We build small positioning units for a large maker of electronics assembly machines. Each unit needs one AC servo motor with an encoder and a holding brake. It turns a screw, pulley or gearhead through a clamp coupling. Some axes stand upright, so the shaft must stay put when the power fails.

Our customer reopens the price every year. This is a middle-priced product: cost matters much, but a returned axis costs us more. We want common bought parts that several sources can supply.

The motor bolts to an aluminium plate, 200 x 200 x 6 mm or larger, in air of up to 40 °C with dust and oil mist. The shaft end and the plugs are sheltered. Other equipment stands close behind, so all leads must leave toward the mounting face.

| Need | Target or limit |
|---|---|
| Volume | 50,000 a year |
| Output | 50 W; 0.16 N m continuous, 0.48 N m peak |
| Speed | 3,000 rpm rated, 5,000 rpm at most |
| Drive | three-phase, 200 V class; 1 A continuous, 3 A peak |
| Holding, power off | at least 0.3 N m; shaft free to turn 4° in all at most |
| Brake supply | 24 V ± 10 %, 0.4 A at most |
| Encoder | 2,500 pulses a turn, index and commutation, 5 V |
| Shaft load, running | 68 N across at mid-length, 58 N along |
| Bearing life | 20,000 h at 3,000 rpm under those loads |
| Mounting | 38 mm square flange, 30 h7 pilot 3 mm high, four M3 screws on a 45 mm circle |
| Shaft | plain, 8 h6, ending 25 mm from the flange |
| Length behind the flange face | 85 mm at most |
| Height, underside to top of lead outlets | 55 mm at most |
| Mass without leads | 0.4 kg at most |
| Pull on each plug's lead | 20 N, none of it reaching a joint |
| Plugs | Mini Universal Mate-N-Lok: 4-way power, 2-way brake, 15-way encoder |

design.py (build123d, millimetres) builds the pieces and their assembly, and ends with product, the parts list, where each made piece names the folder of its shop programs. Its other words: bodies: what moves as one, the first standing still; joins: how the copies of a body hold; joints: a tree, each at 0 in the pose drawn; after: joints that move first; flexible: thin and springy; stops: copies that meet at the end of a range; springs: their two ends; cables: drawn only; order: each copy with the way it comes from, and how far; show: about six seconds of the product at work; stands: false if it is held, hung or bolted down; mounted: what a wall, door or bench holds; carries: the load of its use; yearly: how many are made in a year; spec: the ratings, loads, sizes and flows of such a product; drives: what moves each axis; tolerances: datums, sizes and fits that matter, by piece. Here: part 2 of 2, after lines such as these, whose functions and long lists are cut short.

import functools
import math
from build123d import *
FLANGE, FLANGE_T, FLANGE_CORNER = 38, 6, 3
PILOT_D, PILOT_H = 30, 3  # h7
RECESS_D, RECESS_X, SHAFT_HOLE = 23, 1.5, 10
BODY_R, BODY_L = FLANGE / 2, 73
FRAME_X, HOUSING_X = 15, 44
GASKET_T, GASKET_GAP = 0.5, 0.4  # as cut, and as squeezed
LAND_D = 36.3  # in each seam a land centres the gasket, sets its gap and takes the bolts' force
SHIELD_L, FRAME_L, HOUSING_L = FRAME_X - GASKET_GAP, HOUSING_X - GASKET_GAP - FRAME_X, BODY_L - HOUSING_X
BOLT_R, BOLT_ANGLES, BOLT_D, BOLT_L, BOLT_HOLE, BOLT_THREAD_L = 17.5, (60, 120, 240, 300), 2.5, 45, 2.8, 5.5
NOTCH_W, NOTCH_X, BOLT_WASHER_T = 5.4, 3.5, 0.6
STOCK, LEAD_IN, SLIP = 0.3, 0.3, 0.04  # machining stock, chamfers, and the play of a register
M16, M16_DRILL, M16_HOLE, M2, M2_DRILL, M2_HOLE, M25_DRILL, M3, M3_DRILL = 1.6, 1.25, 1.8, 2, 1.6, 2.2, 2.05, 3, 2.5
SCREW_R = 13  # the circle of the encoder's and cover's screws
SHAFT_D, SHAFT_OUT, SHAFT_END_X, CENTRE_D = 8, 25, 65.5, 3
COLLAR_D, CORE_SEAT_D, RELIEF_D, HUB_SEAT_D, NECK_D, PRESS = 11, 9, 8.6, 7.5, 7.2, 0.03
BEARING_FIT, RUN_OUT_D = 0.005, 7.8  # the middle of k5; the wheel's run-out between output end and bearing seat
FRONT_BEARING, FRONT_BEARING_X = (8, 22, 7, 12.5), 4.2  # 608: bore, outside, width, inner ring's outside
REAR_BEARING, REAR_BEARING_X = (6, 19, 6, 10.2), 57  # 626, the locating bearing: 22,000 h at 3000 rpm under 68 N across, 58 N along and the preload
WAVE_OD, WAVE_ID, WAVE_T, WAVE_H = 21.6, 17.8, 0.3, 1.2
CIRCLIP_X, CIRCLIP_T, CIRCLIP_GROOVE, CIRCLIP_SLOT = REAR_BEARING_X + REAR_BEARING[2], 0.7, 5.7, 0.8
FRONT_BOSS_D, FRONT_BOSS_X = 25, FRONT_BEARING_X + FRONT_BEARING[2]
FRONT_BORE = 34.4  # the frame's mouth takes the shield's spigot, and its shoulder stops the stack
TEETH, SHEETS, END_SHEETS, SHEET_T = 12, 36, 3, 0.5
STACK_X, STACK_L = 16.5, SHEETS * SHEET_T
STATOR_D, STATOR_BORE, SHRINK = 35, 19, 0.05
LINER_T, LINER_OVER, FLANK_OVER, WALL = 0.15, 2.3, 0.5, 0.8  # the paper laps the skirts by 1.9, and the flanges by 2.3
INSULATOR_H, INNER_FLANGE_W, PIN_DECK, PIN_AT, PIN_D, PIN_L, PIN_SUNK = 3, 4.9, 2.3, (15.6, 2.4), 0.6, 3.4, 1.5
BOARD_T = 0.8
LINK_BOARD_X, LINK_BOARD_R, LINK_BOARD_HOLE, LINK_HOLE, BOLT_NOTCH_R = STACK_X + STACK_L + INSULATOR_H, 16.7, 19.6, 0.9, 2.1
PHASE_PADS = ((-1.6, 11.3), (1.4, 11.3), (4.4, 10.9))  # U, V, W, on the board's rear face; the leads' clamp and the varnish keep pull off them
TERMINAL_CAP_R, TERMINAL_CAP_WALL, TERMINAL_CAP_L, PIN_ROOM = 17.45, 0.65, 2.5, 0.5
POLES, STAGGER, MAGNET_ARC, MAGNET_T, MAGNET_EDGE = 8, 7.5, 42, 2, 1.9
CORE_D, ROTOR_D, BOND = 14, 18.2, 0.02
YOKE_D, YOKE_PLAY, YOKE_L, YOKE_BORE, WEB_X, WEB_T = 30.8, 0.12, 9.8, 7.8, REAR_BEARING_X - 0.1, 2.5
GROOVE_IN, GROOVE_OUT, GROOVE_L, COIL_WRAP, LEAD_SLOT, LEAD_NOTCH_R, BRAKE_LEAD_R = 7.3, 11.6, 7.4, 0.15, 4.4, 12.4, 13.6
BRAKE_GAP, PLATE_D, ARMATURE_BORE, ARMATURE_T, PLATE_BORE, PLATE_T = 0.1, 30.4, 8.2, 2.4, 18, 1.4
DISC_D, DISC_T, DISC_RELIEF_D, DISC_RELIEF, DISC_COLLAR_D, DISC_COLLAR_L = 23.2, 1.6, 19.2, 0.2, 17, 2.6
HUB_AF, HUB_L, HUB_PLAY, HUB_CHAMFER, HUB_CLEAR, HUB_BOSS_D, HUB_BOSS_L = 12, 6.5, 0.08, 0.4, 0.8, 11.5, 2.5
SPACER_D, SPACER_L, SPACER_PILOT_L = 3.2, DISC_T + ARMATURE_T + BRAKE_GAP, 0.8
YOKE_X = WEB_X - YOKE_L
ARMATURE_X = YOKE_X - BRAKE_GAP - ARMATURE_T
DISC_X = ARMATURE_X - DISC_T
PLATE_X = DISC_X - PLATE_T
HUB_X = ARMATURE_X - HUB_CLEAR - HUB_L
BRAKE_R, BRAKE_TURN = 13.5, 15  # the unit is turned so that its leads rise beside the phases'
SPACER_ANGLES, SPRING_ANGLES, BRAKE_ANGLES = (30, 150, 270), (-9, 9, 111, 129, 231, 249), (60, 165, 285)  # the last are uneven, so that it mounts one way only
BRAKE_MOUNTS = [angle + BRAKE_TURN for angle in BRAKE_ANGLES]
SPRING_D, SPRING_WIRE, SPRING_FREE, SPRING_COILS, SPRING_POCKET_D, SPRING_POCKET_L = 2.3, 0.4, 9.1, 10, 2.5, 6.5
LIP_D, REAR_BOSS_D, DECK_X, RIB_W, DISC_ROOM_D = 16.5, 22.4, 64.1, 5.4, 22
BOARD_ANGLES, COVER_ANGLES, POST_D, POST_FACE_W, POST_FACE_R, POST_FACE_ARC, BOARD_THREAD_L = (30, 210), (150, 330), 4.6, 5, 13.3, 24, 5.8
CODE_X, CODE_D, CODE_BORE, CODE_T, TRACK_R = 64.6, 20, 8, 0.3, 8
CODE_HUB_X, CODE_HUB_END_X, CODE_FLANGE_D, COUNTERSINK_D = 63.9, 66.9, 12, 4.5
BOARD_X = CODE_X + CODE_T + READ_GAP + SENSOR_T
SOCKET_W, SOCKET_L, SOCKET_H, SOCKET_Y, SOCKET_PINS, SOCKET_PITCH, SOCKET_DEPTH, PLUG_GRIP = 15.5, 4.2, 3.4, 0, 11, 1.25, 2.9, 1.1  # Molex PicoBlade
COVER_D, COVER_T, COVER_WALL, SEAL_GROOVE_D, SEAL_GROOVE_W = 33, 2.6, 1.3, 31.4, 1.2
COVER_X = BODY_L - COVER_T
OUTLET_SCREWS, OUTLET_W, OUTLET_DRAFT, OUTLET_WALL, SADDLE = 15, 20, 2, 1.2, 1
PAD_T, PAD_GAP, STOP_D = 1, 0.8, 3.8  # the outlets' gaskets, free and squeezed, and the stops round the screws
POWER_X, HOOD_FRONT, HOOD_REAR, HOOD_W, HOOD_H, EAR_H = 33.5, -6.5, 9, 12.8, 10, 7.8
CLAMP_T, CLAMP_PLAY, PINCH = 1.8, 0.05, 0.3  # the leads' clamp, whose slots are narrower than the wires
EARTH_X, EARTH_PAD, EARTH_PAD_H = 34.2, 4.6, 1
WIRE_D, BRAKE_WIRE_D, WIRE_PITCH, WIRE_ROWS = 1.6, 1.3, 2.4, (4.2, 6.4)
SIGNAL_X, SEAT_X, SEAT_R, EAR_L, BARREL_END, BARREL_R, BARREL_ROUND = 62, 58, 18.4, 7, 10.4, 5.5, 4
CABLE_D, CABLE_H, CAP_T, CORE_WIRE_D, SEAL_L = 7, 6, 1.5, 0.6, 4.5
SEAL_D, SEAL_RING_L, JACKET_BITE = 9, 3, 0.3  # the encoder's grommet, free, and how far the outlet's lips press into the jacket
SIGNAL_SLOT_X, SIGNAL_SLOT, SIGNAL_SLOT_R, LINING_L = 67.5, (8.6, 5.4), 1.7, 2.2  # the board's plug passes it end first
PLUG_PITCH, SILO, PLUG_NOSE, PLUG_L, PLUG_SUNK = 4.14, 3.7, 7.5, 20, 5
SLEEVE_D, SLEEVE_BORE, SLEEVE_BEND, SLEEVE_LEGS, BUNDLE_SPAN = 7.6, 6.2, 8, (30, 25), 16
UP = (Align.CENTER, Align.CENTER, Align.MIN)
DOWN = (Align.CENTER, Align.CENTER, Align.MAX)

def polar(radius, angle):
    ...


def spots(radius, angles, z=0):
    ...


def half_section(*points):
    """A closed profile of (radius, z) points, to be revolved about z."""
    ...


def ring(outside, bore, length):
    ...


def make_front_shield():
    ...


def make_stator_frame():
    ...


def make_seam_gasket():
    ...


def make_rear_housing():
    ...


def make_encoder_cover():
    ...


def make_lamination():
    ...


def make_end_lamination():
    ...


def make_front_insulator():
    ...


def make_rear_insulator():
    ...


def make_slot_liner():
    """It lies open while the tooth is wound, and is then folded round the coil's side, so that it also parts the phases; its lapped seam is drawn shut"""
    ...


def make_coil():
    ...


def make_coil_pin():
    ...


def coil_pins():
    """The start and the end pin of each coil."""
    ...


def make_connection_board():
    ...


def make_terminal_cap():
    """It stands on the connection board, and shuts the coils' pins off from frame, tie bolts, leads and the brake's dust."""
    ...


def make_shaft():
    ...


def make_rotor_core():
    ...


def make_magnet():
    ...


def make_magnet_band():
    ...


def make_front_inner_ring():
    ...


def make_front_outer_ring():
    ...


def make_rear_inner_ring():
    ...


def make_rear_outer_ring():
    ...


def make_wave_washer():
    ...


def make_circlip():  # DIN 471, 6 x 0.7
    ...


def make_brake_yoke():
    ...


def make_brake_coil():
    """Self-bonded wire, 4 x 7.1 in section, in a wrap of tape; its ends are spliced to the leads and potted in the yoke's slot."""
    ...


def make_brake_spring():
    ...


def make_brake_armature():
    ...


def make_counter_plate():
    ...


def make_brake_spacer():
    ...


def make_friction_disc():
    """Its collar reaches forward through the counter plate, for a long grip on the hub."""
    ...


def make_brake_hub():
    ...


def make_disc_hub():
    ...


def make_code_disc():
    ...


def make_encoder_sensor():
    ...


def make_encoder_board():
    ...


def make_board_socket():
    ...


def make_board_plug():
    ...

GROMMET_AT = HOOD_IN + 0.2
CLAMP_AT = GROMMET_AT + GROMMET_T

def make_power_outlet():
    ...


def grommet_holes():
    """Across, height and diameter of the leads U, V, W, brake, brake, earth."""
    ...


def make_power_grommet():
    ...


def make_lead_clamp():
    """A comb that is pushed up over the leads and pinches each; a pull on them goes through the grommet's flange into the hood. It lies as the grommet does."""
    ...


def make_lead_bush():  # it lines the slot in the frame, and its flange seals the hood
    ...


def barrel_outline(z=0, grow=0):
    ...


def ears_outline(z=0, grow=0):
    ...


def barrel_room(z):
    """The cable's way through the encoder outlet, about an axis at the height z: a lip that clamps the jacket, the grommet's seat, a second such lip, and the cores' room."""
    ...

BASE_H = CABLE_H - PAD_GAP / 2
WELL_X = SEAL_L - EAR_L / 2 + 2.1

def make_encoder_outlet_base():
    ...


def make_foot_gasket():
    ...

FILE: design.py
def make_encoder_outlet_cap():
    axis = -PAD_GAP / 2
    with BuildPart() as cap:
        with BuildSketch(Plane.XY.offset(axis)) as section:
            Polygon((-EAR_L / 2 + 0.02, 0), (BARREL_END, 0), (BARREL_END, BARREL_R), (-EAR_L / 2 + 0.25, BARREL_R), align=None)
            fillet(section.vertices().group_by(Axis.X)[-1].sort_by(Axis.Y)[-1], BARREL_ROUND)
        revolve(axis=Axis((0, 0, axis), (1, 0, 0)))
        split(bisect_by=Plane.XY)
        extrude(ears_outline(), amount=CAP_T, taper=OUTLET_DRAFT)
        add(barrel_room(axis), mode=Mode.SUBTRACT)
        with Locations(*[(0, side * OUTLET_SCREWS / 2) for side in (1, -1)]):
            Cylinder(M2_HOLE / 2 + 0.05, CAP_T, align=UP, mode=Mode.SUBTRACT)
    return cap.part


def outlet_gasket_outline():
    with BuildSketch() as outline:
        add(ears_outline())
        add(barrel_outline())
        with Locations((BARREL_END - OUTLET_WALL, 0)):
            RectangleRounded(2 * BARREL_END, CABLE_D + 1.7, BARREL_ROUND - OUTLET_WALL, align=(Align.MAX, Align.CENTER), mode=Mode.SUBTRACT)
        with Locations(*[(0, side * (OUTLET_SCREWS / 2 + 2)) for side in (1, -1)]):
            SlotCenterToCenter(4, STOP_D + 0.2, rotation=90, mode=Mode.SUBTRACT)
    return outline.sketch


def make_outlet_gasket():
    with BuildPart() as gasket:
        extrude(outlet_gasket_outline(), amount=PAD_T)
    return gasket.part


def make_encoder_grommet():
    return ring(SEAL_D, CABLE_D, SEAL_RING_L)


# Screws and small bought parts

PAN_HEADS = {M2: (4, 1.6, 0.65, 0.24), M16: (3.2, 1.3, 0.53, 0.19)}  # ISO 7045: across, high, the rim's height, and the tip's chamfer


def pan_screw(length, d=M2):
    across, high, rim, tip = PAN_HEADS[d]
    with BuildPart() as screw:
        with BuildSketch(Plane.XZ):
            with BuildLine():
                Polyline((0.6 * d, high), (0, high), (0, -length), (d / 2 - tip, -length), (d / 2, tip - length), (d / 2, 0), (across / 2, 0), (across / 2, rim))
                RadiusArc((across / 2, rim), (0.6 * d, high), -0.55 * d)
            make_face()
        revolve(axis=Axis.Z)
        with BuildSketch(Plane.XY.offset(high)):
            Rectangle(d, d / 4)
            Rectangle(d / 4, d)
        extrude(amount=-d / 2, mode=Mode.SUBTRACT)
    return screw.part


def socket_screw(profile, top, key, deep):
    with BuildPart() as screw:
        revolve(half_section(*profile), Axis.Z)
        with BuildSketch(Plane.XY.offset(top)):
            RegularPolygon(key / 2, 6, major_radius=False)
        extrude(amount=-deep, mode=Mode.SUBTRACT)
    return screw.part


def make_tie_bolt():  # ISO 4762, M2.5
    return socket_screw(((0, -BOLT_L), (0.95, -BOLT_L), (1.25, 0.3 - BOLT_L), (1.25, 0), (2.25, 0), (2.25, 2.25), (2.05, 2.5), (0, 2.5)), 2.5, 2, 1.4)


def make_sealing_washer():
    return ring(5, 2.6, BOLT_WASHER_T)


def make_countersunk_screw():  # ISO 10642, M2 x 6
    return socket_screw(((0, -6), (0.8, -6), (1, -5.8), (1, -1.24), (2.24, 0), (0, 0)), 0, 1.3, 0.9)


def make_brake_screw():
    return pan_screw(6, M16)


def make_plate_screw():
    return pan_screw(10, M16)


def make_power_outlet_screw():
    return pan_screw(10)


def make_encoder_outlet_screw():
    return pan_screw(12)


def make_board_screw():
    return pan_screw(6)


def make_earth_screw():
    return pan_screw(3)


LOCK_WASHER_T, TAG_T, TAG_L = 0.5, 0.3, 3.8


def make_lock_washer():
    return ring(4.5, M2_HOLE, LOCK_WASHER_T)


def make_earth_tag():
    with BuildPart() as tag:
        with BuildSketch():
            Circle(2.1)
            with Locations((0, -TAG_L / 2)):
                SlotCenterToCenter(TAG_L, 2.2, rotation=90)
            Circle(M2_HOLE / 2, mode=Mode.SUBTRACT)
            with Locations((0, -TAG_L)):
                Circle(0.5, mode=Mode.SUBTRACT)
        extrude(amount=TAG_T)
    return tag.part


def make_cover_seal():
    with BuildPart() as seal:
        Torus(16, 0.5)
    return seal.part


def cavities(rows, columns):
    return [((i - (rows - 1) / 2) * PLUG_PITCH, (j - (columns - 1) / 2) * PLUG_PITCH) for i in range(rows) for j in range(columns)]


def plug(rows, columns):
    """A Mate-N-Lok plug: z runs from the wires' face to the mating face, and the latch lies toward -y."""
    long, wide, body = rows * PLUG_PITCH + 0.8, columns * PLUG_PITCH + 1, PLUG_L - PLUG_NOSE
    with BuildPart() as housing:
        with BuildSketch():
            RectangleRounded(long, wide, 0.6)
        extrude(amount=body)
        with BuildSketch():
            RectangleRounded(long + 1.2, wide + 1.2, 0.6)
        extrude(amount=1.2)
        with BuildSketch(Plane.XY.offset(body)):
            with Locations(*cavities(rows, columns)):
                RectangleRounded(SILO, SILO, 0.5)
            with Locations(cavities(rows, columns)[-1]):  # one round corner keys the plug
                Rectangle(SILO / 2, SILO / 2, align=Align.MIN, mode=Mode.SUBTRACT)
                Circle(SILO / 2)
        extrude(amount=PLUG_NOSE)
        with Locations(*cavities(rows, columns)):  # each cavity, behind and before its crimp
            Cylinder(1.6, PLUG_SUNK, align=UP, mode=Mode.SUBTRACT)
            with Locations((0, 0, PLUG_L)):
                Cylinder(1.45, PLUG_L - PLUG_SUNK - 1.5, align=DOWN, mode=Mode.SUBTRACT)
        with BuildSketch(Plane.YZ):
            y = -wide / 2
            Polygon((y, body - 4), (y, body - 2), (y - 1.2, body - 1), (y - 1.2, body + 4), (y - 0.4, body + 4), (y - 1.2, body + 6), (y - 2.2, body + 6), (y - 2.4, 4), (y - 1.4, 4), (y - 1.2, body - 4), align=None)
        extrude(amount=1.9, both=True)
    return housing.part


def make_encoder_plug():
    return plug(5, 3)


def make_power_plug():
    return plug(2, 2)


def make_brake_plug():
    return plug(2, 1)


def tie(bundle, span=0):
    """A 2.5 mm cable tie drawn round a bundle along z, or round two that lie span apart along x; its head is toward -x and -y."""
    r, wide, thick = bundle / 2, 2.5, 1
    with BuildPart() as strap:
        with Locations((-r - thick / 2, -r - 1.3, 0)):
            Box(4.6, 3.6, 4.2)
        fillet(strap.edges(), 0.6)
        with BuildSketch():
            Rectangle(r + thick, r + thick, align=Align.MAX)
            for radius, mode in ((r + thick, Mode.ADD), (r, Mode.SUBTRACT)):
                with Locations((span / 2, 0)):
                    SlotOverall(span + 2 * radius, 2 * radius, mode=mode)
        extrude(amount=wide / 2, both=True)
    return strap.part


def make_cable_tie():
    return tie(CABLE_D)


def make_bundle_tie():
    return tie(CABLE_D, BUNDLE_SPAN)


# The leads, folded and tied above the motor

AXIS_H = BODY_R
TOP, SEAT = AXIS_H + BODY_R, AXIS_H + SEAT_R
JACKET_X, CABLE_Z = SIGNAL_X + WELL_X + 0.6, SEAT + CABLE_H
ENCODER_RUN = [(JACKET_X, 0, CABLE_Z), (SIGNAL_X, 0, CABLE_Z), (SEAT_X, 0, CABLE_Z), (51, 3.5, 45), (42, 13, 46), (31, 21.5, 46), (20, 29, 45), (12, 34.5, 41), (11, 42, 35), (18, 49, 31),
               (28, 48, 33), (37, 40, 39.5), (45, 28, 48), (44, 18, 57), (36, 17, 64), (27, 23, 64.5), (15, 31.5, 61.5)]
ENCODER_PATH = Edge.make_spline(ENCODER_RUN)
SLEEVE_PLACE = Plane((51, 44.5, 51.5), x_dir=(100, -10, 15), z_dir=(-11, 40, 100))
POWER_RUN = [(POWER_X + HOOD_FRONT, 0, TOP + sum(WIRE_ROWS) / 2), (21, 2, 44), (16, 9, 48), (12, 18, 52), (8, 27, 54), (3, 35, 55), (3, 43, 56), (10, 44, 54)]
PLUG_PLACES = {"encoder": Plane((-8, 31, 69.5), x_dir=(-56, -76, -33.4), z_dir=(-42, -9, 91)),
               "power": Plane((14, 60, 49), x_dir=(1, 2, 0), z_dir=(-84, 42, 30)),
               "brake": Plane((-10.5, 46, 57), x_dir=(69, -24, 48), z_dir=(-24, 69, 69))}


def on_path(path, length):
    """The plane across a path, so far from its start."""
    share = length / path.length
    return Plane(path @ share, x_dir=Vector(0, 0, 1).cross(path % share), z_dir=path % share)


def sleeve_path():
    with BuildLine() as path:
        Line((-SLEEVE_LEGS[0], -SLEEVE_BEND), (0, -SLEEVE_BEND))
        CenterArc((0, 0), SLEEVE_BEND, -90, 180)
        Line((0, SLEEVE_BEND), (-SLEEVE_LEGS[1], SLEEVE_BEND))
    return path.wire()


def make_lead_sleeve():
    path = sleeve_path()
    with BuildPart() as sleeve:
        with BuildSketch(Plane(path @ 0, z_dir=path % 0)):
            Circle(SLEEVE_D / 2)
            Circle(SLEEVE_BORE / 2, mode=Mode.SUBTRACT)
        sweep(path=path)
    return sleeve.part


def make_shrink_sleeve():
    return ring(CABLE_D + 1.2, CABLE_D + 0.2, 8)


def at(x, turn=0, spot=(0, 0), flip=False):
    """The place of a piece on the shaft's axis at x: turned about the axis, moved to a spot, and facing forward if flipped."""
    return Plane((x, 0, AXIS_H), x_dir=(0, 1, 0), z_dir=(1, 0, 0)).location * Rot(0, 0, turn) * Pos(*spot[:2]) * Rot(180 * flip, 0, 0)


TOOTH_ANGLES = [k * 360 / TEETH for k in range(TEETH)]
STACK_MID, STACK_END = STACK_X + STACK_L / 2, STACK_X + STACK_L
SIDES = (-1, 1)
MIDDLE_SHEETS = range(END_SHEETS, SHEETS - END_SHEETS)
CAP_Z = CABLE_Z + PAD_GAP / 2

if __name__ == "__main__":
    lamination, front_insulator, rear_insulator, liner, coil, pin = make_lamination(), make_front_insulator(), make_rear_insulator(), make_slot_liner(), make_coil(), make_coil_pin()
    gasket, magnet, spring, spacer, cable_tie = make_seam_gasket(), make_magnet(), make_brake_spring(), make_brake_spacer(), make_cable_tie()
    tie_bolt, countersunk_screw, brake_screw, plate_screw, board_screw = make_tie_bolt(), make_countersunk_screw(), make_brake_screw(), make_plate_screw(), make_board_screw()
    end_lamination, hood_screw, outlet_screw = make_end_lamination(), make_power_outlet_screw(), make_encoder_outlet_screw()
    washer, squeeze, pad_squeeze = make_sealing_washer(), (GASKET_T - GASKET_GAP) / 2, (PAD_T - PAD_GAP) / 2
    assembly = Compound(children=[
        at(0) * make_front_shield(),  # Front shield-1
        at(FRAME_X) * make_stator_frame(),  # Stator frame-1
        at(HOUSING_X) * make_rear_housing(),  # Rear housing-1
        *[at(x - GASKET_GAP - squeeze) * gasket for x in (FRAME_X, HOUSING_X)],  # Seam gasket
        *[at(NOTCH_X, 0, spot, True) * washer for spot in spots(BOLT_R, BOLT_ANGLES)],  # Sealing washer
        *[at(NOTCH_X - BOLT_WASHER_T, 0, spot, True) * tie_bolt for spot in spots(BOLT_R, BOLT_ANGLES)],  # Tie bolt
        at(COVER_X) * make_encoder_cover(),  # Encoder cover-1
        at(COVER_X + COVER_T / 2) * make_cover_seal(),  # Cover seal-1
        *[at(BODY_L, 0, spot) * countersunk_screw for spot in spots(SCREW_R, COVER_ANGLES)],  # Cover screw
        *[at(STACK_X + k * SHEET_T, a) * lamination for a in TOOTH_ANGLES for k in MIDDLE_SHEETS],  # Stator lamination
        *[at(STACK_X + k * SHEET_T, a) * end_lamination for a in TOOTH_ANGLES for k in range(SHEETS) if k not in MIDDLE_SHEETS],  # End lamination
        *[at(STACK_X, a, flip=True) * front_insulator for a in TOOTH_ANGLES],  # Front insulator
        *[at(STACK_END, a) * rear_insulator for a in TOOTH_ANGLES],  # Rear insulator
        *[at(STACK_MID, a, flip=flip) * liner for a in TOOTH_ANGLES for flip in (False, True)],  # Slot liner
        *[at(STACK_MID, a) * coil for a in TOOTH_ANGLES],  # Stator coil
        *[at(STACK_END + PIN_DECK - PIN_SUNK, 0, spot) * pin for pair in coil_pins() for spot in pair],  # Coil pin
        at(LINK_BOARD_X) * make_connection_board(),  # Connection board-1
        at(LINK_BOARD_X + BOARD_T) * make_terminal_cap(),  # Terminal cap-1
        at(0) * make_shaft(),  # Shaft-1
        at(STACK_X) * make_rotor_core(),  # Rotor core-1
        *[at(STACK_X + row * STACK_L / 2, k * 360 / POLES + row * STAGGER) * magnet for row in (0, 1) for k in range(POLES)],  # Rotor magnet
        at(STACK_X) * make_magnet_band(),  # Magnet band-1
        at(FRONT_BEARING_X - WAVE_H) * make_wave_washer(),  # Wave washer-1
        at(FRONT_BEARING_X) * make_front_inner_ring(),  # Front bearing inner ring-1
        at(FRONT_BEARING_X) * make_front_outer_ring(),  # Front bearing outer ring-1
        at(REAR_BEARING_X) * make_rear_inner_ring(),  # Rear bearing inner ring-1
        at(REAR_BEARING_X) * make_rear_outer_ring(),  # Rear bearing outer ring-1
        at(CIRCLIP_X) * make_circlip(),  # Circlip-1
        at(HUB_X) * make_brake_hub(),  # Brake hub-1
        at(YOKE_X, BRAKE_TURN) * make_brake_yoke(),  # Brake yoke-1
        at(YOKE_X + COIL_WRAP) * make_brake_coil(),  # Brake coil-1
        *[at(YOKE_X - BRAKE_GAP, BRAKE_TURN, spot) * spring for spot in spots(BRAKE_R, SPRING_ANGLES)],  # Brake spring
        at(ARMATURE_X, BRAKE_TURN) * make_brake_armature(),  # Brake armature-1
        at(DISC_X) * make_friction_disc(),  # Friction disc-1
        at(PLATE_X, BRAKE_TURN) * make_counter_plate(),  # Counter plate-1
        *[at(DISC_X, BRAKE_TURN, spot) * spacer for spot in spots(BRAKE_R, SPACER_ANGLES)],  # Brake spacer
        *[at(PLATE_X, BRAKE_TURN, spot, True) * plate_screw for spot in spots(BRAKE_R, SPACER_ANGLES)],  # Plate screw
        *[at(WEB_X + WEB_T, 0, spot) * brake_screw for spot in spots(BRAKE_R, BRAKE_MOUNTS)],  # Brake screw
        at(CODE_HUB_X) * make_disc_hub(),  # Disc hub-1
        at(CODE_X) * make_code_disc(),  # Code disc-1
        at(CODE_HUB_END_X) * countersunk_screw,  # Hub screw-1
        at(BOARD_X) * make_encoder_board(),  # Encoder board-1
        at(BOARD_X, 0, (0, TRACK_R)) * make_encoder_sensor(),  # Encoder sensor-1
        at(BOARD_X + BOARD_T, 0, (0, SOCKET_Y)) * make_board_socket(),  # Board socket-1
        at(BOARD_X + BOARD_T, 0, (0, SOCKET_Y)) * make_board_plug(),  # Board plug-1
        *[at(BOARD_X + BOARD_T, 0, spot) * board_screw for spot in spots(SCREW_R, BOARD_ANGLES)],  # Board screw
        Pos(POWER_X, 0, TOP) * make_lead_bush(),  # Lead bush-1
        Pos(POWER_X, 0, TOP) * make_power_outlet(),  # Power outlet-1
        at(POWER_X + GROMMET_AT, 0, (0, BODY_R)) * make_power_grommet(),  # Power grommet-1
        at(POWER_X + CLAMP_AT, 0, (0, BODY_R)) * make_lead_clamp(),  # Lead clamp-1
        *[Pos(POWER_X, side * OUTLET_SCREWS / 2, TOP + EAR_H) * hood_screw for side in SIDES],  # Power outlet screw
        Pos(EARTH_X, 0, TOP + EARTH_PAD_H) * make_lock_washer(),  # Lock washer-1
        Pos(EARTH_X, 0, TOP + EARTH_PAD_H + LOCK_WASHER_T) * make_earth_tag(),  # Earth tag-1
        Pos(EARTH_X, 0, TOP + EARTH_PAD_H + LOCK_WASHER_T + TAG_T) * make_earth_screw(),  # Earth screw-1
        Pos(SIGNAL_X, 0, SEAT - pad_squeeze) * make_foot_gasket(),  # Foot gasket-1
        Pos(SIGNAL_X, 0, SEAT) * make_encoder_outlet_base(),  # Encoder outlet base-1
        Pos(SIGNAL_X, 0, SEAT + BASE_H - pad_squeeze) * make_outlet_gasket(),  # Outlet gasket-1
        Pos(SIGNAL_X, 0, CAP_Z) * make_encoder_outlet_cap(),  # Encoder outlet cap-1
        at(SIGNAL_X - EAR_L / 2 + 1.1 + (SEAL_L - SEAL_RING_L) / 2, 0, (0, CABLE_Z - AXIS_H)) * make_encoder_grommet(),  # Encoder grommet-1
        *[Pos(SIGNAL_X, side * OUTLET_SCREWS / 2, CAP_Z + CAP_T) * outlet_screw for side in SIDES],  # Encoder outlet screw
        PLUG_PLACES["encoder"].location * make_encoder_plug(),  # Encoder plug-1
        PLUG_PLACES["power"].location * make_power_plug(),  # Power plug-1
        PLUG_PLACES["brake"].location * make_brake_plug(),  # Brake plug-1
        SLEEVE_PLACE.location * make_lead_sleeve(),  # Lead sleeve-1
        on_path(ENCODER_PATH, ENCODER_PATH.length - 12).location * make_shrink_sleeve(),  # Shrink sleeve-1
        *[on_path(ENCODER_PATH, length).location * Rot(0, 0, turn) * cable_tie for length, turn in ((10.2, 115), (15.2, 110), (20.4, 95), (122.6, -80), (79, 240))],  # Cable tie
        on_path(ENCODER_PATH, 64.6).location * Rot(0, 0, -114) * Pos(-BUNDLE_SPAN, 0) * make_bundle_tie(),  # Bundle tie-1
    ])


def bundle(points, offsets, across, sizes, twist=0):
    """Wires side by side along a run of points: each keeps its offset (across, up), scaled by the size at each point; where that is under 1, they twist."""
    runs, across = [[] for _ in offsets], Vector(across)
    for (point, way), size in zip(headed(points), sizes):
        across = (across - way * across.dot(way)).normalized().rotate(Axis((0, 0, 0), way), twist * (size < 1))
        for run, (a, b) in zip(runs, offsets):
            run.append((point + (across * a + across.cross(way) * b) * size, way))
    return runs


def headed(points):
    """Each point with the way that a smooth run takes through it."""
    points = [Vector(p) for p in points]
    steps = [(b - a).normalized() for a, b in zip(points, points[1:])]
    return list(zip(points, [steps[0], *((a + b).normalized() for a, b in zip(steps, steps[1:])), steps[-1]]))


def into(name, cavity):
    """The end of a wire in a plug's cavity."""
    place = PLUG_PLACES[name]
    return [(place.from_local_coords((*cavity, z)), place.z_dir) for z in (0, PLUG_SUNK)]


def cable(d, finish, run):
    return {"d": d, "finish": finish, "through": [["stator", [round(v, 2) for v in point], [round(v, 3) for v in Vector(way).normalized()]] for point, way in run]}


FORWARD, REARWARD, UPWARD = (-1, 0, 0), (1, 0, 0), (0, 0, 1)


def power_cables():
    holes, middle = grommet_holes(), sum(WIRE_ROWS) / 2
    path = sleeve_path()
    sleeve = [SLEEVE_PLACE.from_local_coords(path @ (k / 20)) for k in range(21)]
    lead = [(POWER_X + HOOD_FRONT + 1, *POWER_RUN[0][1:]), *POWER_RUN, sleeve[0] * 2 - sleeve[1], *sleeve]
    runs = [run[1:] for run in bundle(lead, [*((y, z - middle) for y, z, _ in holes), (1, -0.1), (2.2, 2.7)], (0, 1, 0), [1, 1, 0.9, 0.8] + [0.68] * len(lead), -15)]
    runs[1][1:], runs[5][1:] = [runs[6][1], *runs[5][2:]], [runs[7][1], *runs[1][2:]]  # outside, V sinks, and the earth wire climbs over W to lie beside U
    board_x, clamp_x, cables = LINK_BOARD_X + BOARD_T, POWER_X + CLAMP_AT + CLAMP_T, []
    drop_x = board_x + PIN_ROOM + WALL + WIRE_D / 2 + 0.05
    for k, ((y, z, d), run) in enumerate(zip(holes, runs)):
        bend, mouth = 3 * d, ((clamp_x, y, TOP + z), FORWARD)
        if k < 3:  # U, V and W rise from their pads, over the terminal cap
            pad, lane = PHASE_PADS[k], (-0.9, 1.1, 3.1)[k]
            inside = [((board_x + d / 2, pad[0], AXIS_H + pad[1]), (1, 0, 1.1)), ((drop_x, (pad[0] + 2 * lane) / 3, AXIS_H + pad[1] + 3.4), UPWARD), ((drop_x, lane, TOP + z - bend), UPWARD),
                      ((drop_x - bend, (lane + 2 * y) / 3, TOP + z), (-1, (y - lane) / 6, 0)), mouth]
            end = into("power", cavities(2, 2)[k])
        elif k < 5:  # the brake's two leads leave the yoke's slot, and pass the notches of armature and plate
            across, high = tuple(Vector((k - 3.5) * (d + 0.1), BRAKE_LEAD_R).rotate(Axis.Z, BRAKE_TURN))[:2]
            lane = across + 0.2
            inside = [((YOKE_X + 3, across * 0.92, AXIS_H + high - 1.2), (-1, -0.1, 0.7)), ((drop_x + bend, across, AXIS_H + high), FORWARD), ((drop_x, lane, AXIS_H + high + bend), UPWARD),
                      ((drop_x, lane, TOP + z - bend), UPWARD), ((drop_x - bend, (lane + y) / 2, TOP + z), (-1, (y - lane) / 4, 0)), mouth]
            side = 2 * k - 7
            end = [((12, 50 + side * 0.7, 47), (-1, -0.6, 0.1)), ((-3, 42 + side * 1.5, 50.5 + side), (-1, -0.4, 0.3)), *into("brake", cavities(2, 1)[side < 0])]
        else:  # the earth wire loops round its screw, so that it is the last to draw taut
            tag, loop = TOP + EARTH_PAD_H + LOCK_WASHER_T + TAG_T + d / 2, (TAG_L + y) / 2
            inside = [((EARTH_X, -TAG_L, tag), REARWARD), ((EARTH_X + 1 + loop, y - loop, tag - 0.4), (0, 1, 0)), ((EARTH_X + 1, y + 0.2, TOP + z - 0.5), (-1, 0, 0.3)), mouth]
            end = into("power", cavities(2, 2)[3])
        cables.append(cable(d, ("red", "white", "black", "yellow", "yellow", "green")[k] + " plastic", inside + run + end))
    return cables


def encoder_cables():
    pins = (1, 2, 3, 4, 5, 6, 11, 12, 13, 14, 15)  # A, B, Z and serial pairs, 5 V, 0 V, shield
    colours = ("red", "pink", "green", "blue", "yellow", "orange", "light blue", "purple", "white", "black", "grey")
    run = [ENCODER_PATH @ (k / 40) for k in range(41)]
    offsets = [((5 - k) * 0.45, 0.5 - k % 2) for k in range(len(pins))]
    cables, plug = [cable(CABLE_D, "black rubber", headed(run))], PLUG_PLACES["encoder"]
    for k, (pin, colour, core) in enumerate(zip(pins, colours, bundle(run, offsets, (0, 1, 0), [1] * len(run)))):
        y, z = offsets[k]
        x, cavity = SIGNAL_SLOT_X + 0.9 + z * 0.8, cavities(5, 3)[pin - 1]
        inside = [((BOARD_X + BOARD_T + SOCKET_H / 2, (5 - k) * SOCKET_PITCH, AXIS_H + SOCKET_Y + SOCKET_L + PLUG_GRIP), UPWARD), ((x, y * 1.1, SEAT - LINING_L), UPWARD), ((x, y * 1.1, CABLE_Z + z - 2.4), UPWARD)]
        under = plug.from_local_coords((*cavity, -4)) + Vector(3, 0, -1)
        cables.append(cable(CORE_WIRE_D, colour + " plastic", [*inside, *core, (under, (under - core[-1][0]).normalized() + Vector(0, 0, 0.2)), *into("encoder", cavity)]))
    return cables


def copies(name, count, first=1):
    return [f"{name}-{k}" for k in range(first, first + count)]


def sheets(tooth):
    """One tooth's sheets, from front to rear."""
    ends = copies("End lamination", 2 * END_SHEETS, tooth * 2 * END_SHEETS + 1)
    return [*ends[:END_SHEETS], *copies("Stator lamination", len(MIDDLE_SHEETS), tooth * len(MIDDLE_SHEETS) + 1), *ends[END_SHEETS:]]


def put(names, way, travel):
    return {"put": [names] if isinstance(names, str) else names, "from": list(way), "travel": travel}


def placed(name, how):
    return {"put": [name], "in_place": how}


def radial(angle):
    return (0, *(round(v, 4) for v in polar(1, angle)))


def segment_steps(k):
    """One tooth: its sheets, insulators, liners and coil."""
    n = k + 1
    return [{"put": sheets(k)[:1]}, *[put(sheet, REARWARD, 5) for sheet in sheets(k)[1:]], put(f"Front insulator-{n}", FORWARD, 8), put(f"@pinned insulator {n}", REARWARD, 8),
            *[put(f"Slot liner-{2 * k + j}", REARWARD, 25) for j in (1, 2)], placed(f"Stator coil-{n}", "wound")]


CREAM, GREY, NYLON = "#e4dab4 paint", "#a8a598 plastic", "#ece5c0 plastic"
MAGNETS = copies("Rotor magnet", 2 * POLES)
BRAKE_SPRINGS = copies("Brake spring", len(SPRING_ANGLES))
LOCKED = (("Tie bolt", 4, "Rear housing-1"), ("Plate screw", 3, "Brake yoke-1"), ("Brake screw", 3, "Brake yoke-1"), ("Hub screw", 1, "Shaft-1"), ("Board screw", 2, "Rear housing-1"),
          ("Cover screw", 2, "Rear housing-1"), ("Power outlet screw", 2, "Stator frame-1"), ("Encoder outlet screw", 2, "Rear housing-1"))

product = {
    "name": "AC servo motor, 38 mm frame, 50 W, with brake and encoder",
    "yearly": 50000,
    "pieces": {
        "Front shield": {"folder": "front_shield", "material": "aluminium A380", "finish": CREAM},
        "Stator frame": {"folder": "stator_frame", "material": "aluminium 6063-T6", "finish": CREAM},
        "Rear housing": {"folder": "rear_housing", "material": "aluminium A380", "finish": CREAM},
        "Encoder cover": {"folder": "encoder_cover", "material": "aluminium A380", "finish": CREAM},
        "Seam gasket": {"folder": "seam_gasket", "material": "rubber NBR", "finish": "black rubber"},
        "Stator lamination": {"folder": "stator_lamination", "material": "electrical steel M400-50A", "finish": "grey steel"},
        "End lamination": {"folder": "end_lamination", "material": "electrical steel M400-50A", "finish": "grey steel"},
        "Front insulator": {"folder": "front_insulator", "material": "PBT-GF30 V0", "finish": "white plastic"},
        "Rear insulator": {"folder": "rear_insulator", "material": "PBT-GF30 V0", "finish": "white plastic"},
        "Connection board": {"folder": "connection_board", "material": "FR4", "finish": "green plastic"},
        "Terminal cap": {"folder": "terminal_cap", "material": "PA6 V0", "finish": "white plastic"},
        "Shaft": {"folder": "shaft", "material": "steel C45", "finish": "bright steel"},
        "Rotor core": {"folder": "rotor_core", "material": "free-cutting steel 11SMnPb30", "finish": "bright steel"},
        "Brake hub": {"folder": "brake_hub", "material": "cold-heading steel C10C", "finish": "bright steel"},
        "Brake yoke": {"folder": "brake_yoke", "material": "cold-heading steel C10C", "finish": "zinc steel"},
        "Brake spring": {"folder": "brake_spring", "material": "spring steel", "finish": "bright steel"},
        "Brake armature": {"folder": "brake_armature", "material": "steel DC01", "finish": "grey steel"},
        "Counter plate": {"folder": "counter_plate", "material": "steel DC01", "finish": "grey steel"},
        "Brake spacer": {"folder": "brake_spacer", "material": "free-cutting steel 11SMnPb30", "finish": "bright steel"},
        "Friction disc": {"folder": "friction_disc", "material": "bakelite", "finish": "#4a3a2a plastic"},  # a phenolic holding-brake lining, friction 0.35 or more on steel
        "Disc hub": {"folder": "disc_hub", "material": "aluminium 6061-T6", "finish": "aluminium"},
        "Encoder board": {"folder": "encoder_board", "material": "FR4", "finish": "green plastic"},
        "Power outlet": {"folder": "power_outlet", "material": "PBT-GF30 V0", "finish": GREY},
        "Power grommet": {"folder": "power_grommet", "material": "rubber NBR", "finish": "black rubber"},
        "Lead clamp": {"folder": "lead_clamp", "material": "PBT-GF30 V0", "finish": GREY},
        "Lead bush": {"folder": "lead_bush", "material": "rubber NBR", "finish": "black rubber"},
        "Encoder outlet base": {"folder": "encoder_outlet_base", "material": "PBT-GF30 V0", "finish": GREY},
        "Encoder outlet cap": {"folder": "encoder_outlet_cap", "material": "PBT-GF30 V0", "finish": GREY},
        "Outlet gasket": {"folder": "outlet_gasket", "material": "rubber NBR", "finish": "black rubber"},
        "Foot gasket": {"folder": "foot_gasket", "material": "rubber NBR", "finish": "black rubber"},
        "Encoder grommet": {"folder": "encoder_grommet", "material": "rubber NBR", "finish": "black rubber"},
        "Stator coil": {"bought": "enamelled copper wire 0.265, class F, 78 turns, 1.2 ohm", "material": "copper", "finish": "copper", "grams": 2},
        "Slot liner": {"bought": "aramid slot paper 0.15, self-adhesive", "material": "aramid paper", "finish": "#e8dfc8 plastic", "grams": 0.035, "flexible": True},
        "Coil pin": {"bought": "tinned brass terminal pin 0.6 x 3.4, pointed", "material": "brass", "finish": "tinned", "grams": 0.008},
        "Rotor magnet": {"bought": "NdFeB arc magnet N42SH, crowned, 6.4 x 2 x 9", "material": "neodymium", "finish": "nickel", "grams": 0.77},
        "Magnet band": {"bought": "aramid thread in epoxy, 0.1 thick", "material": "aramid", "finish": "#c9a227 plastic", "grams": 0.15},
        "Brake coil": {"bought": "brake coil of self-bonding copper wire 0.132, class F, 24 V 7.3 W, 1050 turns, 79 ohm, wrapped in polyimide tape", "material": "copper", "finish": "copper", "grams": 8.3},
        "Front bearing inner ring": {"bought": "BEARING 608"},  # 2RS, with C3 clearance for its tight seat
        "Front bearing outer ring": {"bought": "BEARING 608"},
        "Rear bearing inner ring": {"bought": "BEARING 626"},  # 2RS, with C3 clearance for its tight seat
        "Rear bearing outer ring": {"bought": "BEARING 626"},
        "Wave washer": {"bought": "wave spring washer for bearing 608, 21.6 x 17.8 x 0.3, free height 2, 30 N at 1.2", "material": "spring steel", "finish": "bright steel", "grams": 0.277, "flexible": True},
        "Circlip": {"bought": "shaft circlip DIN 471 6 x 0.7, groove 5.7 x 0.8", "material": "spring steel", "finish": "blackened spring steel", "grams": 0.143, "flexible": True},
        "Code disc": {"bought": "reflective encoder code disc, etched stainless steel, 625 lines with index and commutation tracks, 20 x 8 x 0.3", "material": "stainless steel", "finish": "bright steel", "grams": 0.62},
        "Encoder sensor": {"bought": "reflective optical encoder chip with LED, photodiodes and 4 x interpolation (2500 pulses a turn), ABZ and UVW, gap 1 to 2 mm, 5 V, 125 C, QFN-32",
                           "material": "epoxy", "finish": "black plastic", "grams": 0.06},
        "Board socket": {"bought": "Molex PicoBlade socket 53261-1171, 11 ways, 1 A, 105 C", "material": "PA6", "finish": "white plastic", "grams": 0.3},
        "Board plug": {"bought": "Molex PicoBlade plug 51021-1100, 11 ways, 1 A, 105 C", "material": "PA6", "finish": NYLON, "grams": 0.15},
        "Encoder plug": {"bought": "Mini Universal Mate-N-Lok plug 172171-1, 15 ways, with crimp pins", "material": "PA6", "finish": NYLON, "grams": 3.5},
        "Power plug": {"bought": "Mini Universal Mate-N-Lok plug 172167-1, 4 ways, 600 V 9 A, with crimp pins", "material": "PA6", "finish": NYLON, "grams": 1.8},
        "Brake plug": {"bought": "Mini Universal Mate-N-Lok plug 172165-1, 2 ways, 600 V 9 A, with crimp pins", "material": "PA6", "finish": NYLON, "grams": 1},
        "Lead sleeve": {"bought": "PVC sleeving 7.6 x 6.2", "material": "PVC", "finish": "black plastic", "grams": 1.6, "flexible": True},
        "Shrink sleeve": {"bought": "heat-shrink sleeve 9.5, 8 long", "material": "polyolefin", "finish": "black plastic", "grams": 0.1, "flexible": True},
        "Cable tie": {"bought": "cable tie 2.5 x 100, nylon, 80 N", "material": "pa66", "finish": "natural white nylon", "grams": 0.15, "flexible": True},
        "Bundle tie": {"bought": "cable tie 2.5 x 100, nylon, 80 N", "material": "pa66", "finish": "natural white nylon", "grams": 0.3, "flexible": True},
        "Earth tag": {"bought": "solder tag M2, flat", "material": "brass, tinned", "finish": "tinned", "grams": 0.05},
        "Lock washer": {"bought": "toothed lock washer DIN 6798 A, M2", "material": "spring steel", "finish": "zinc steel", "grams": 0.03},
        "Cover seal": {"bought": "ORING 31x1", "material": "rubber NBR"},
        "Tie bolt": {"bought": "ISO4762 M2.5x45", "finish": "blackened steel"},  # 0.35 N m
        "Sealing washer": {"bought": "soft aluminium sealing washer 2.6 x 5 x 0.6, captive on its bolt", "material": "aluminium", "finish": "aluminium", "grams": 0.02},
        "Cover screw": {"bought": "ISO10642 M2x6"},
        "Hub screw": {"bought": "ISO10642 M2x6"},
        "Plate screw": {"bought": "ISO7045 M1.6x10"},
        "Brake screw": {"bought": "ISO7045 M1.6x6"},
        "Board screw": {"bought": "ISO7045 M2x6"},
        "Earth screw": {"bought": "ISO7045 M2x3"},
        "Power outlet screw": {"bought": "ISO7045 M2x10", "finish": "blackened steel"},  # 0.08 N m, as all that clamp plastic
        "Encoder outlet screw": {"bought": "ISO7045 M2x12", "finish": "blackened steel"},
    },
    "bodies": {
        "stator": ["Front shield-1"],
        "rotor": ["Shaft-1", "Rotor core-1", *MAGNETS, "Magnet band-1", "Front bearing inner ring-1", "Rear bearing inner ring-1", "Circlip-1", "Brake hub-1", "Friction disc-1",
                  "Disc hub-1", "Code disc-1", "Hub screw-1"],  # the friction disc also floats along its hub
        "armature": ["Brake armature-1"],
    },

    "joins": [
        *[[a, b, "glue"] for k in range(TEETH) for a, b in zip(sheets(k), sheets(k)[1:])],  # the strip's bonding varnish, baked
        *[[sheets(k - 1 if k else TEETH - 1)[n], sheets(k)[n], "weld"] for k in range(TEETH) for n in (9, 15, 21, 27)],  # laser spots along the outer seams
        *[[sheets(k)[n], "Stator frame-1", "glue"] for k in range(TEETH) for n in range(3, SHEETS, 6)],  # the frame is shrunk on at 150 C over a retaining compound for 180 C, which holds the ring when the warm frame eases
        *[[f"Front insulator-{k + 1}", sheets(k)[0], "glue"] for k in range(TEETH)],  # the stator's varnish
        *[[f"Rear insulator-{k + 1}", sheets(k)[-1], "glue"] for k in range(TEETH)],
        *[[f"Slot liner-{k + 1}", sheets(k // 2)[SHEETS // 2], "glue"] for k in range(2 * TEETH)],
        ["Terminal cap-1", "Connection board-1", "glue"],
        *[[f"Stator coil-{k + 1}", f"{end} insulator-{k + 1}", "tie"] for k in range(TEETH) for end in ("Front", "Rear")],
        *[[f"Coil pin-{k + 1}", other, how] for k in range(2 * TEETH) for other, how in ((f"Rear insulator-{k // 2 + 1}", "overmould"), (f"Stator coil-{k // 2 + 1}", "solder"), ("Connection board-1", "solder"))],
        *[[name, "Shaft-1", "press"] for name in ("Rotor core-1", "Brake hub-1", "Front bearing inner ring-1", "Rear bearing inner ring-1")],
        *[[magnet, "Rotor core-1", "glue"] for magnet in MAGNETS],
        *[["Magnet band-1", magnet, "tie"] for magnet in MAGNETS],
        ["Circlip-1", "Shaft-1", "snap"],
        ["Rear bearing outer ring-1", "Rear housing-1", "glue"],  # retaining compound
        ["Lead bush-1", "Stator frame-1", "press"],
        ["Brake coil-1", "Brake yoke-1", "glue"],  # potted in epoxy
        *[[screw, part, "glue"] for name, count, part in LOCKED for screw in copies(name, count)],  # thread lock, which also seals the threads that lead inside
        *[[screw, "Encoder cover-1", "glue"] for screw in copies("Cover screw", 2)],  # sealant under the heads
        ["Code disc-1", "Disc hub-1", "glue"],  # centred by its track before the glue sets
        ["Encoder sensor-1", "Encoder board-1", "solder"],
        ["Board socket-1", "Encoder board-1", "solder"],
        ["Board plug-1", "Board socket-1", "press"],  # a friction lock
    ],
    "joints": [
        {"name": "shaft", "type": "hinge", "on": "stator", "moves": "rotor", "at": [0, 0, AXIS_H], "axis": [1, 0, 0], "after": {"brake": BRAKE_GAP}},
        {"name": "brake", "type": "slide", "on": "stator", "moves": "armature", "at": [ARMATURE_X, 0, AXIS_H], "axis": [1, 0, 0], "range": [0, BRAKE_GAP]},  # springs shut it, the coil opens it
    ],
    "stops": [
        {"joint": "brake", "at": 0, "between": ["Brake armature-1", "Friction disc-1"]},
        {"joint": "brake", "at": BRAKE_GAP, "between": ["Brake armature-1", "Brake yoke-1"]},
    ],
    "springs": [{"copy": name, "from": ["stator", [YOKE_X + SPRING_POCKET_L, y, AXIS_H + z]], "to": ["armature", [YOKE_X - BRAKE_GAP, y, AXIS_H + z]]}
                for name, (y, z, _) in zip(BRAKE_SPRINGS, spots(BRAKE_R, [angle + BRAKE_TURN for angle in SPRING_ANGLES]))],
    "drives": [{"joint": "shaft", "by": ["Stator coil-1", "Rotor magnet-1"], "rated": 0.16, "peak": 0.48, "speed": 30000, "brake": True}],
    # Motor rail: the drive's inverter, 200 V three-phase, 1 A rated and 3 A peak; U, V, W and earth by the 4-way plug, to the connection board and the earth tag.
    # The fuse and the overload trip that guard the winding are the drive's.
    # Brake rail: the cabinet's 24 V, 0.3 A, through a relay with a suppressor; two yellow wires by the 2-way plug, to the brake's coil.
    # Encoder rail: the drive's 5 V, 0.15 A; by the 15-way plug, to the encoder board, whose line driver sends A, B, Z and the commutation state.
    # At rated torque, on an aluminium plate of 200 x 200 x 6 in air of 40 C, the encoder's room reaches about 95 C; its chips are rated for 125 C, and its plug for 105 C.
    # The machine's stop button opens the drive's contactor and the brake's relay; the motor has no stop circuit of its own.
    "cables": power_cables() + encoder_cables(),
    "order": [
        {"group": "rotor", "steps": [
            {"put": ["Shaft-1"]}, put("Rotor core-1", REARWARD, 55),
            *[put(magnet, radial(k * 360 / POLES + k // POLES * STAGGER), 8) for k, magnet in enumerate(MAGNETS)],
            placed("Magnet band-1", "wound"), put("Brake hub-1", REARWARD, 30), put(["Front bearing inner ring-1", "Front bearing outer ring-1"], FORWARD, 40)]},
        *[{"group": f"pinned insulator {k + 1}", "steps": [{"put": copies("Coil pin", 2, 2 * k + 1)}, put(f"Rear insulator-{k + 1}", FORWARD, 6)]} for k in range(TEETH)],
        *[{"group": f"segment {k + 1}", "steps": segment_steps(k)} for k in range(TEETH)],
        {"group": "wound stator", "steps": [
            {"put": ["@segment 1"]}, *[put(f"@segment {k + 1}", REARWARD, 30) for k in range(1, TEETH)],
            put("Connection board-1", REARWARD, 8), put("Terminal cap-1", REARWARD, 8),  # then the stator is dipped in varnish
            put("Stator frame-1", FORWARD, 35),  # hot, down two guide pins that stand in the half holes of the bolts, until its shoulder meets the stack
            put("Lead bush-1", UPWARD, 5),
            put("Lock washer-1", UPWARD, 5), put("Earth tag-1", UPWARD, 5), put("Earth screw-1", UPWARD, 8)]},
        {"group": "brake", "steps": [  # a hexagon mandrel centres the disc while the screws draw the plate down; then gap, release and torque are tested
            {"put": ["Brake yoke-1"]}, put("Brake coil-1", FORWARD, 12), put(BRAKE_SPRINGS, FORWARD, 15), put(copies("Brake spacer", 3), FORWARD, 10), put("Brake armature-1", FORWARD, 10),
            put("Friction disc-1", FORWARD, 10), put("Counter plate-1", FORWARD, 10), put(copies("Plate screw", 3), FORWARD, 15)]},
        {"group": "disc", "steps": [{"put": ["Disc hub-1"]}, put("Code disc-1", REARWARD, 5)]},
        {"group": "read head", "steps": [{"put": ["Encoder board-1"]}, put("Encoder sensor-1", FORWARD, 5), put("Board socket-1", REARWARD, 5)]},
        {"group": "cover", "steps": [{"put": ["Encoder cover-1"]}, put("Cover seal-1", FORWARD, 6)]},
        {"group": "hood", "steps": [{"put": ["Power outlet-1"]}, put("Power grommet-1", (0, 0, -1), 12), put("Lead clamp-1", (0, 0, -1), 12)]},
        {"put": ["Front shield-1"]}, put("Wave washer-1", REARWARD, 20), put("@rotor", REARWARD, 45),
        put("Seam gasket-1", REARWARD, 55), put("@wound stator", REARWARD, 55),  # guide pins in the bolts' holes clock gaskets and stator
        put("@brake", REARWARD, 30),  # no press: the shaft is turned until the hub slips into the disc
        put(["Rear bearing inner ring-1", "Rear bearing outer ring-1"], REARWARD, 15), put("Circlip-1", REARWARD, 15),
        put("Seam gasket-2", REARWARD, 30), put("Rear housing-1", REARWARD, 30),  # it slips over yoke and bearing, with 24 V on the coil
        put(copies("Sealing washer", 4), FORWARD, 10), put(copies("Tie bolt", 4), FORWARD, 55), put(copies("Brake screw", 3), REARWARD, 25),
        put("@disc", REARWARD, 15), put("Hub screw-1", REARWARD, 15),  # at any angle: the final test stores the disc's angle to the U phase in the board's controller
        put("@read head", REARWARD, 12), put(copies("Board screw", 2), REARWARD, 18),
        put("@hood", UPWARD, 12), put(copies("Power outlet screw", 2), UPWARD, 14),
        put("Foot gasket-1", UPWARD, 5), put("Encoder outlet base-1", UPWARD, 10),
        {"put": ["Board plug-1"], "path": [[0, 0, SOCKET_DEPTH + 0.5], [8, 0, 0]]},  # ready wired; it is mated while the cable can still slide
        put("Outlet gasket-1", UPWARD, 8), put("Encoder grommet-1", UPWARD, 10), put("Encoder outlet cap-1", UPWARD, 10), put(copies("Encoder outlet screw", 2), UPWARD, 15),
        placed("Lead sleeve-1", "threaded"), placed("Shrink sleeve-1", "threaded"),
        *[put(f"{name.capitalize()} plug-1", place.z_dir, 25) for name, place in PLUG_PLACES.items()],
        put("@cover", REARWARD, 8), put(copies("Cover screw", 2), REARWARD, 10),  # after the final test, which reaches the controller by the test pads on the open board
        *[placed(name, "tied") for name in (*copies("Cable tie", 5), "Bundle tie-1")],
    ],
    "show": [{"move": {"brake": BRAKE_GAP}, "seconds": 0.4}, {"move": {"shaft": 90}, "seconds": 0.8}, {"move": {"shaft": -180}, "seconds": 1},
             {"move": {"shaft": 1080}, "seconds": 2.2, "steady": True}, {"move": {"shaft": 720}, "seconds": 1.2}, {"move": {"brake": 0}, "seconds": 0.4}],
    "carries": [{"on": ["Shaft-1"], "newtons": 68}],
    "tolerances": {
        "Shaft": {"general": "ISO 2768-mK", "datums": [[0, NECK_D / 2 - 0.2, REAR_BEARING_X], [0, (REAR_BEARING[0] + BEARING_FIT) / 2, REAR_BEARING_X + 2]], "features": [
            {"at": [0, 0, -SHAFT_OUT / 2], "d": SHAFT_D, "size": "h6", "ra": 0.8},
            *[{"at": [0, 0, x + 2], "d": bearing[0] + BEARING_FIT, "size": "js5", "ra": 0.4} for bearing, x in ((FRONT_BEARING, FRONT_BEARING_X), (REAR_BEARING, REAR_BEARING_X))],
            *[{"at": [0, 0, x + 2], "d": d + PRESS, "size": "js6", "ra": 0.8} for d, x in ((CORE_SEAT_D, STACK_X), (HUB_SEAT_D, HUB_X))],
            *[{"at": [0, r, x], "place": 0.05} for r, x in ((COLLAR_D / 2 - 0.5, FRONT_BOSS_X), (RELIEF_D / 2 - 0.2, HUB_X), (2, SHAFT_END_X))]]},
        "Rotor core": {"general": "ISO 2768-mK", "features": [{"at": [0, 0, STACK_L / 2], "d": CORE_SEAT_D, "size": "H7"}]},
        "Front shield": {"general": "ISO 2768-mK", "datums": [[0, FLANGE / 2 - 1, 0], [0, PILOT_D / 2, -1]], "features": [
            {"at": [0, PILOT_D / 2, -1], "size": "h7"}, {"at": [0, 0, FRONT_BEARING_X + 2], "d": FRONT_BEARING[1], "size": "H7", "position": 0.02, "ra": 0.8},
            {"at": [(FRONT_BORE - SLIP) / 2, 0, FRAME_X + 0.5], "size": "js7", "position": 0.03},
            {"at": [LAND_D / 2 - 0.3, 0, FRAME_X], "place": 0.05}, {"at": [0, SHAFT_HOLE / 2 + 3, FRONT_BEARING_X - WAVE_H], "place": 0.05}]},
        "Stator frame": {"general": "ISO 2768-mK", "datums": [[BODY_R - 1, 0, 0], [STATOR_D / 2, 0, STACK_MID - FRAME_X]], "features": [
            {"at": [STATOR_D / 2, 0, STACK_MID - FRAME_X], "size": "JS6"}, {"at": [FRONT_BORE / 2, 0, 0.7], "size": "JS7", "position": 0.02},
            {"at": [STATOR_D / 2 - 0.15, 0, STACK_X - FRAME_X], "place": 0.05}, {"at": [LAND_D / 2 - 0.15, 0, FRAME_L + GASKET_GAP], "place": 0.05}]},
        "Rear housing": {"general": "ISO 2768-mK", "datums": [[BODY_R - 1, 0, 0], [(STATOR_D - SLIP) / 2, 0, -0.6]], "features": [
            {"at": [(STATOR_D - SLIP) / 2, 0, -0.6], "size": "js7"}, {"at": [YOKE_D / 2, 0, 6], "size": "H8"},
            {"at": [0, 0, REAR_BEARING_X - HOUSING_X + 2], "d": REAR_BEARING[1] + BOND, "size": "JS6", "position": 0.02, "ra": 0.8},
            *[{"at": [*spot, x - HOUSING_X], "place": 0.05} for spot, x in (((BRAKE_R, 0), WEB_X), ((LIP_D / 2 + 0.5, 0), CIRCLIP_X), (polar(SCREW_R + 1.6, BOARD_ANGLES[0]), BOARD_X))]]},
        # The brake's gap is 0.1 within 0.035, and its hub has 0.04 to 0.12 of play, a degree each way at most
        "Brake spacer": {"general": "ISO 2768-mK", "datums": [[SPACER_D / 2 - 0.2, 0, SPACER_L]], "features": [{"at": [SPACER_D / 2 - 0.2, 0, 0], "place": 0.005}]},
        "Brake armature": {"general": "ISO 2768-mK", "datums": [[GROOVE_IN, 0, 0]], "features": [{"at": [GROOVE_IN, 0, ARMATURE_T], "place": 0.01}]},
        "Friction disc": {"general": "ISO 2768-mK", "datums": [[DISC_D / 2 - 1, 0, 0]], "features": [
            {"at": [DISC_D / 2 - 1, 0, DISC_T], "place": 0.02}, *[{"at": [0, side * (HUB_AF + HUB_PLAY) / 2, 0], "place": 0.01} for side in SIDES]]},
        "Brake hub": {"general": "ISO 2768-mK", "features": [
            {"at": [0, 0, HUB_L / 2], "d": HUB_SEAT_D, "size": "H7"}, *[{"at": [0, side * HUB_AF / 2, (HUB_BOSS_L + HUB_L) / 2], "place": 0.01} for side in SIDES]]},
        "Brake yoke": {"general": "ISO 2768-mK", "datums": [[BRAKE_R, 0, YOKE_L]], "features": [{"at": [GROOVE_IN - 1, 0, 0], "place": 0.05}]},
        "Disc hub": {"general": "ISO 2768-mK", "datums": [[2, 0, SHAFT_END_X - CODE_HUB_X]], "features": [
            {"at": [0, 0, 1], "d": REAR_BEARING[0] + 0.02, "size": "JS7"}, {"at": [CODE_FLANGE_D / 2 - 1, 0, CODE_X - CODE_HUB_X], "place": 0.05}]},
    },
    "stands": False,
    "mounted": ["Front shield-1"],
    "spec": {
        "grams": 340,
        "volts": 200, "watts": 50, "rpm": 5000,
        "mates": [["Front shield-1", "PCD 45"]],
        "loads": [{"joint": "shaft", "newton_metres": 0.48}, {"on": "Shaft-1", "newtons": 58, "way": [1, 0, 0], "at": [-SHAFT_OUT, 0, AXIS_H]}],
    },
}
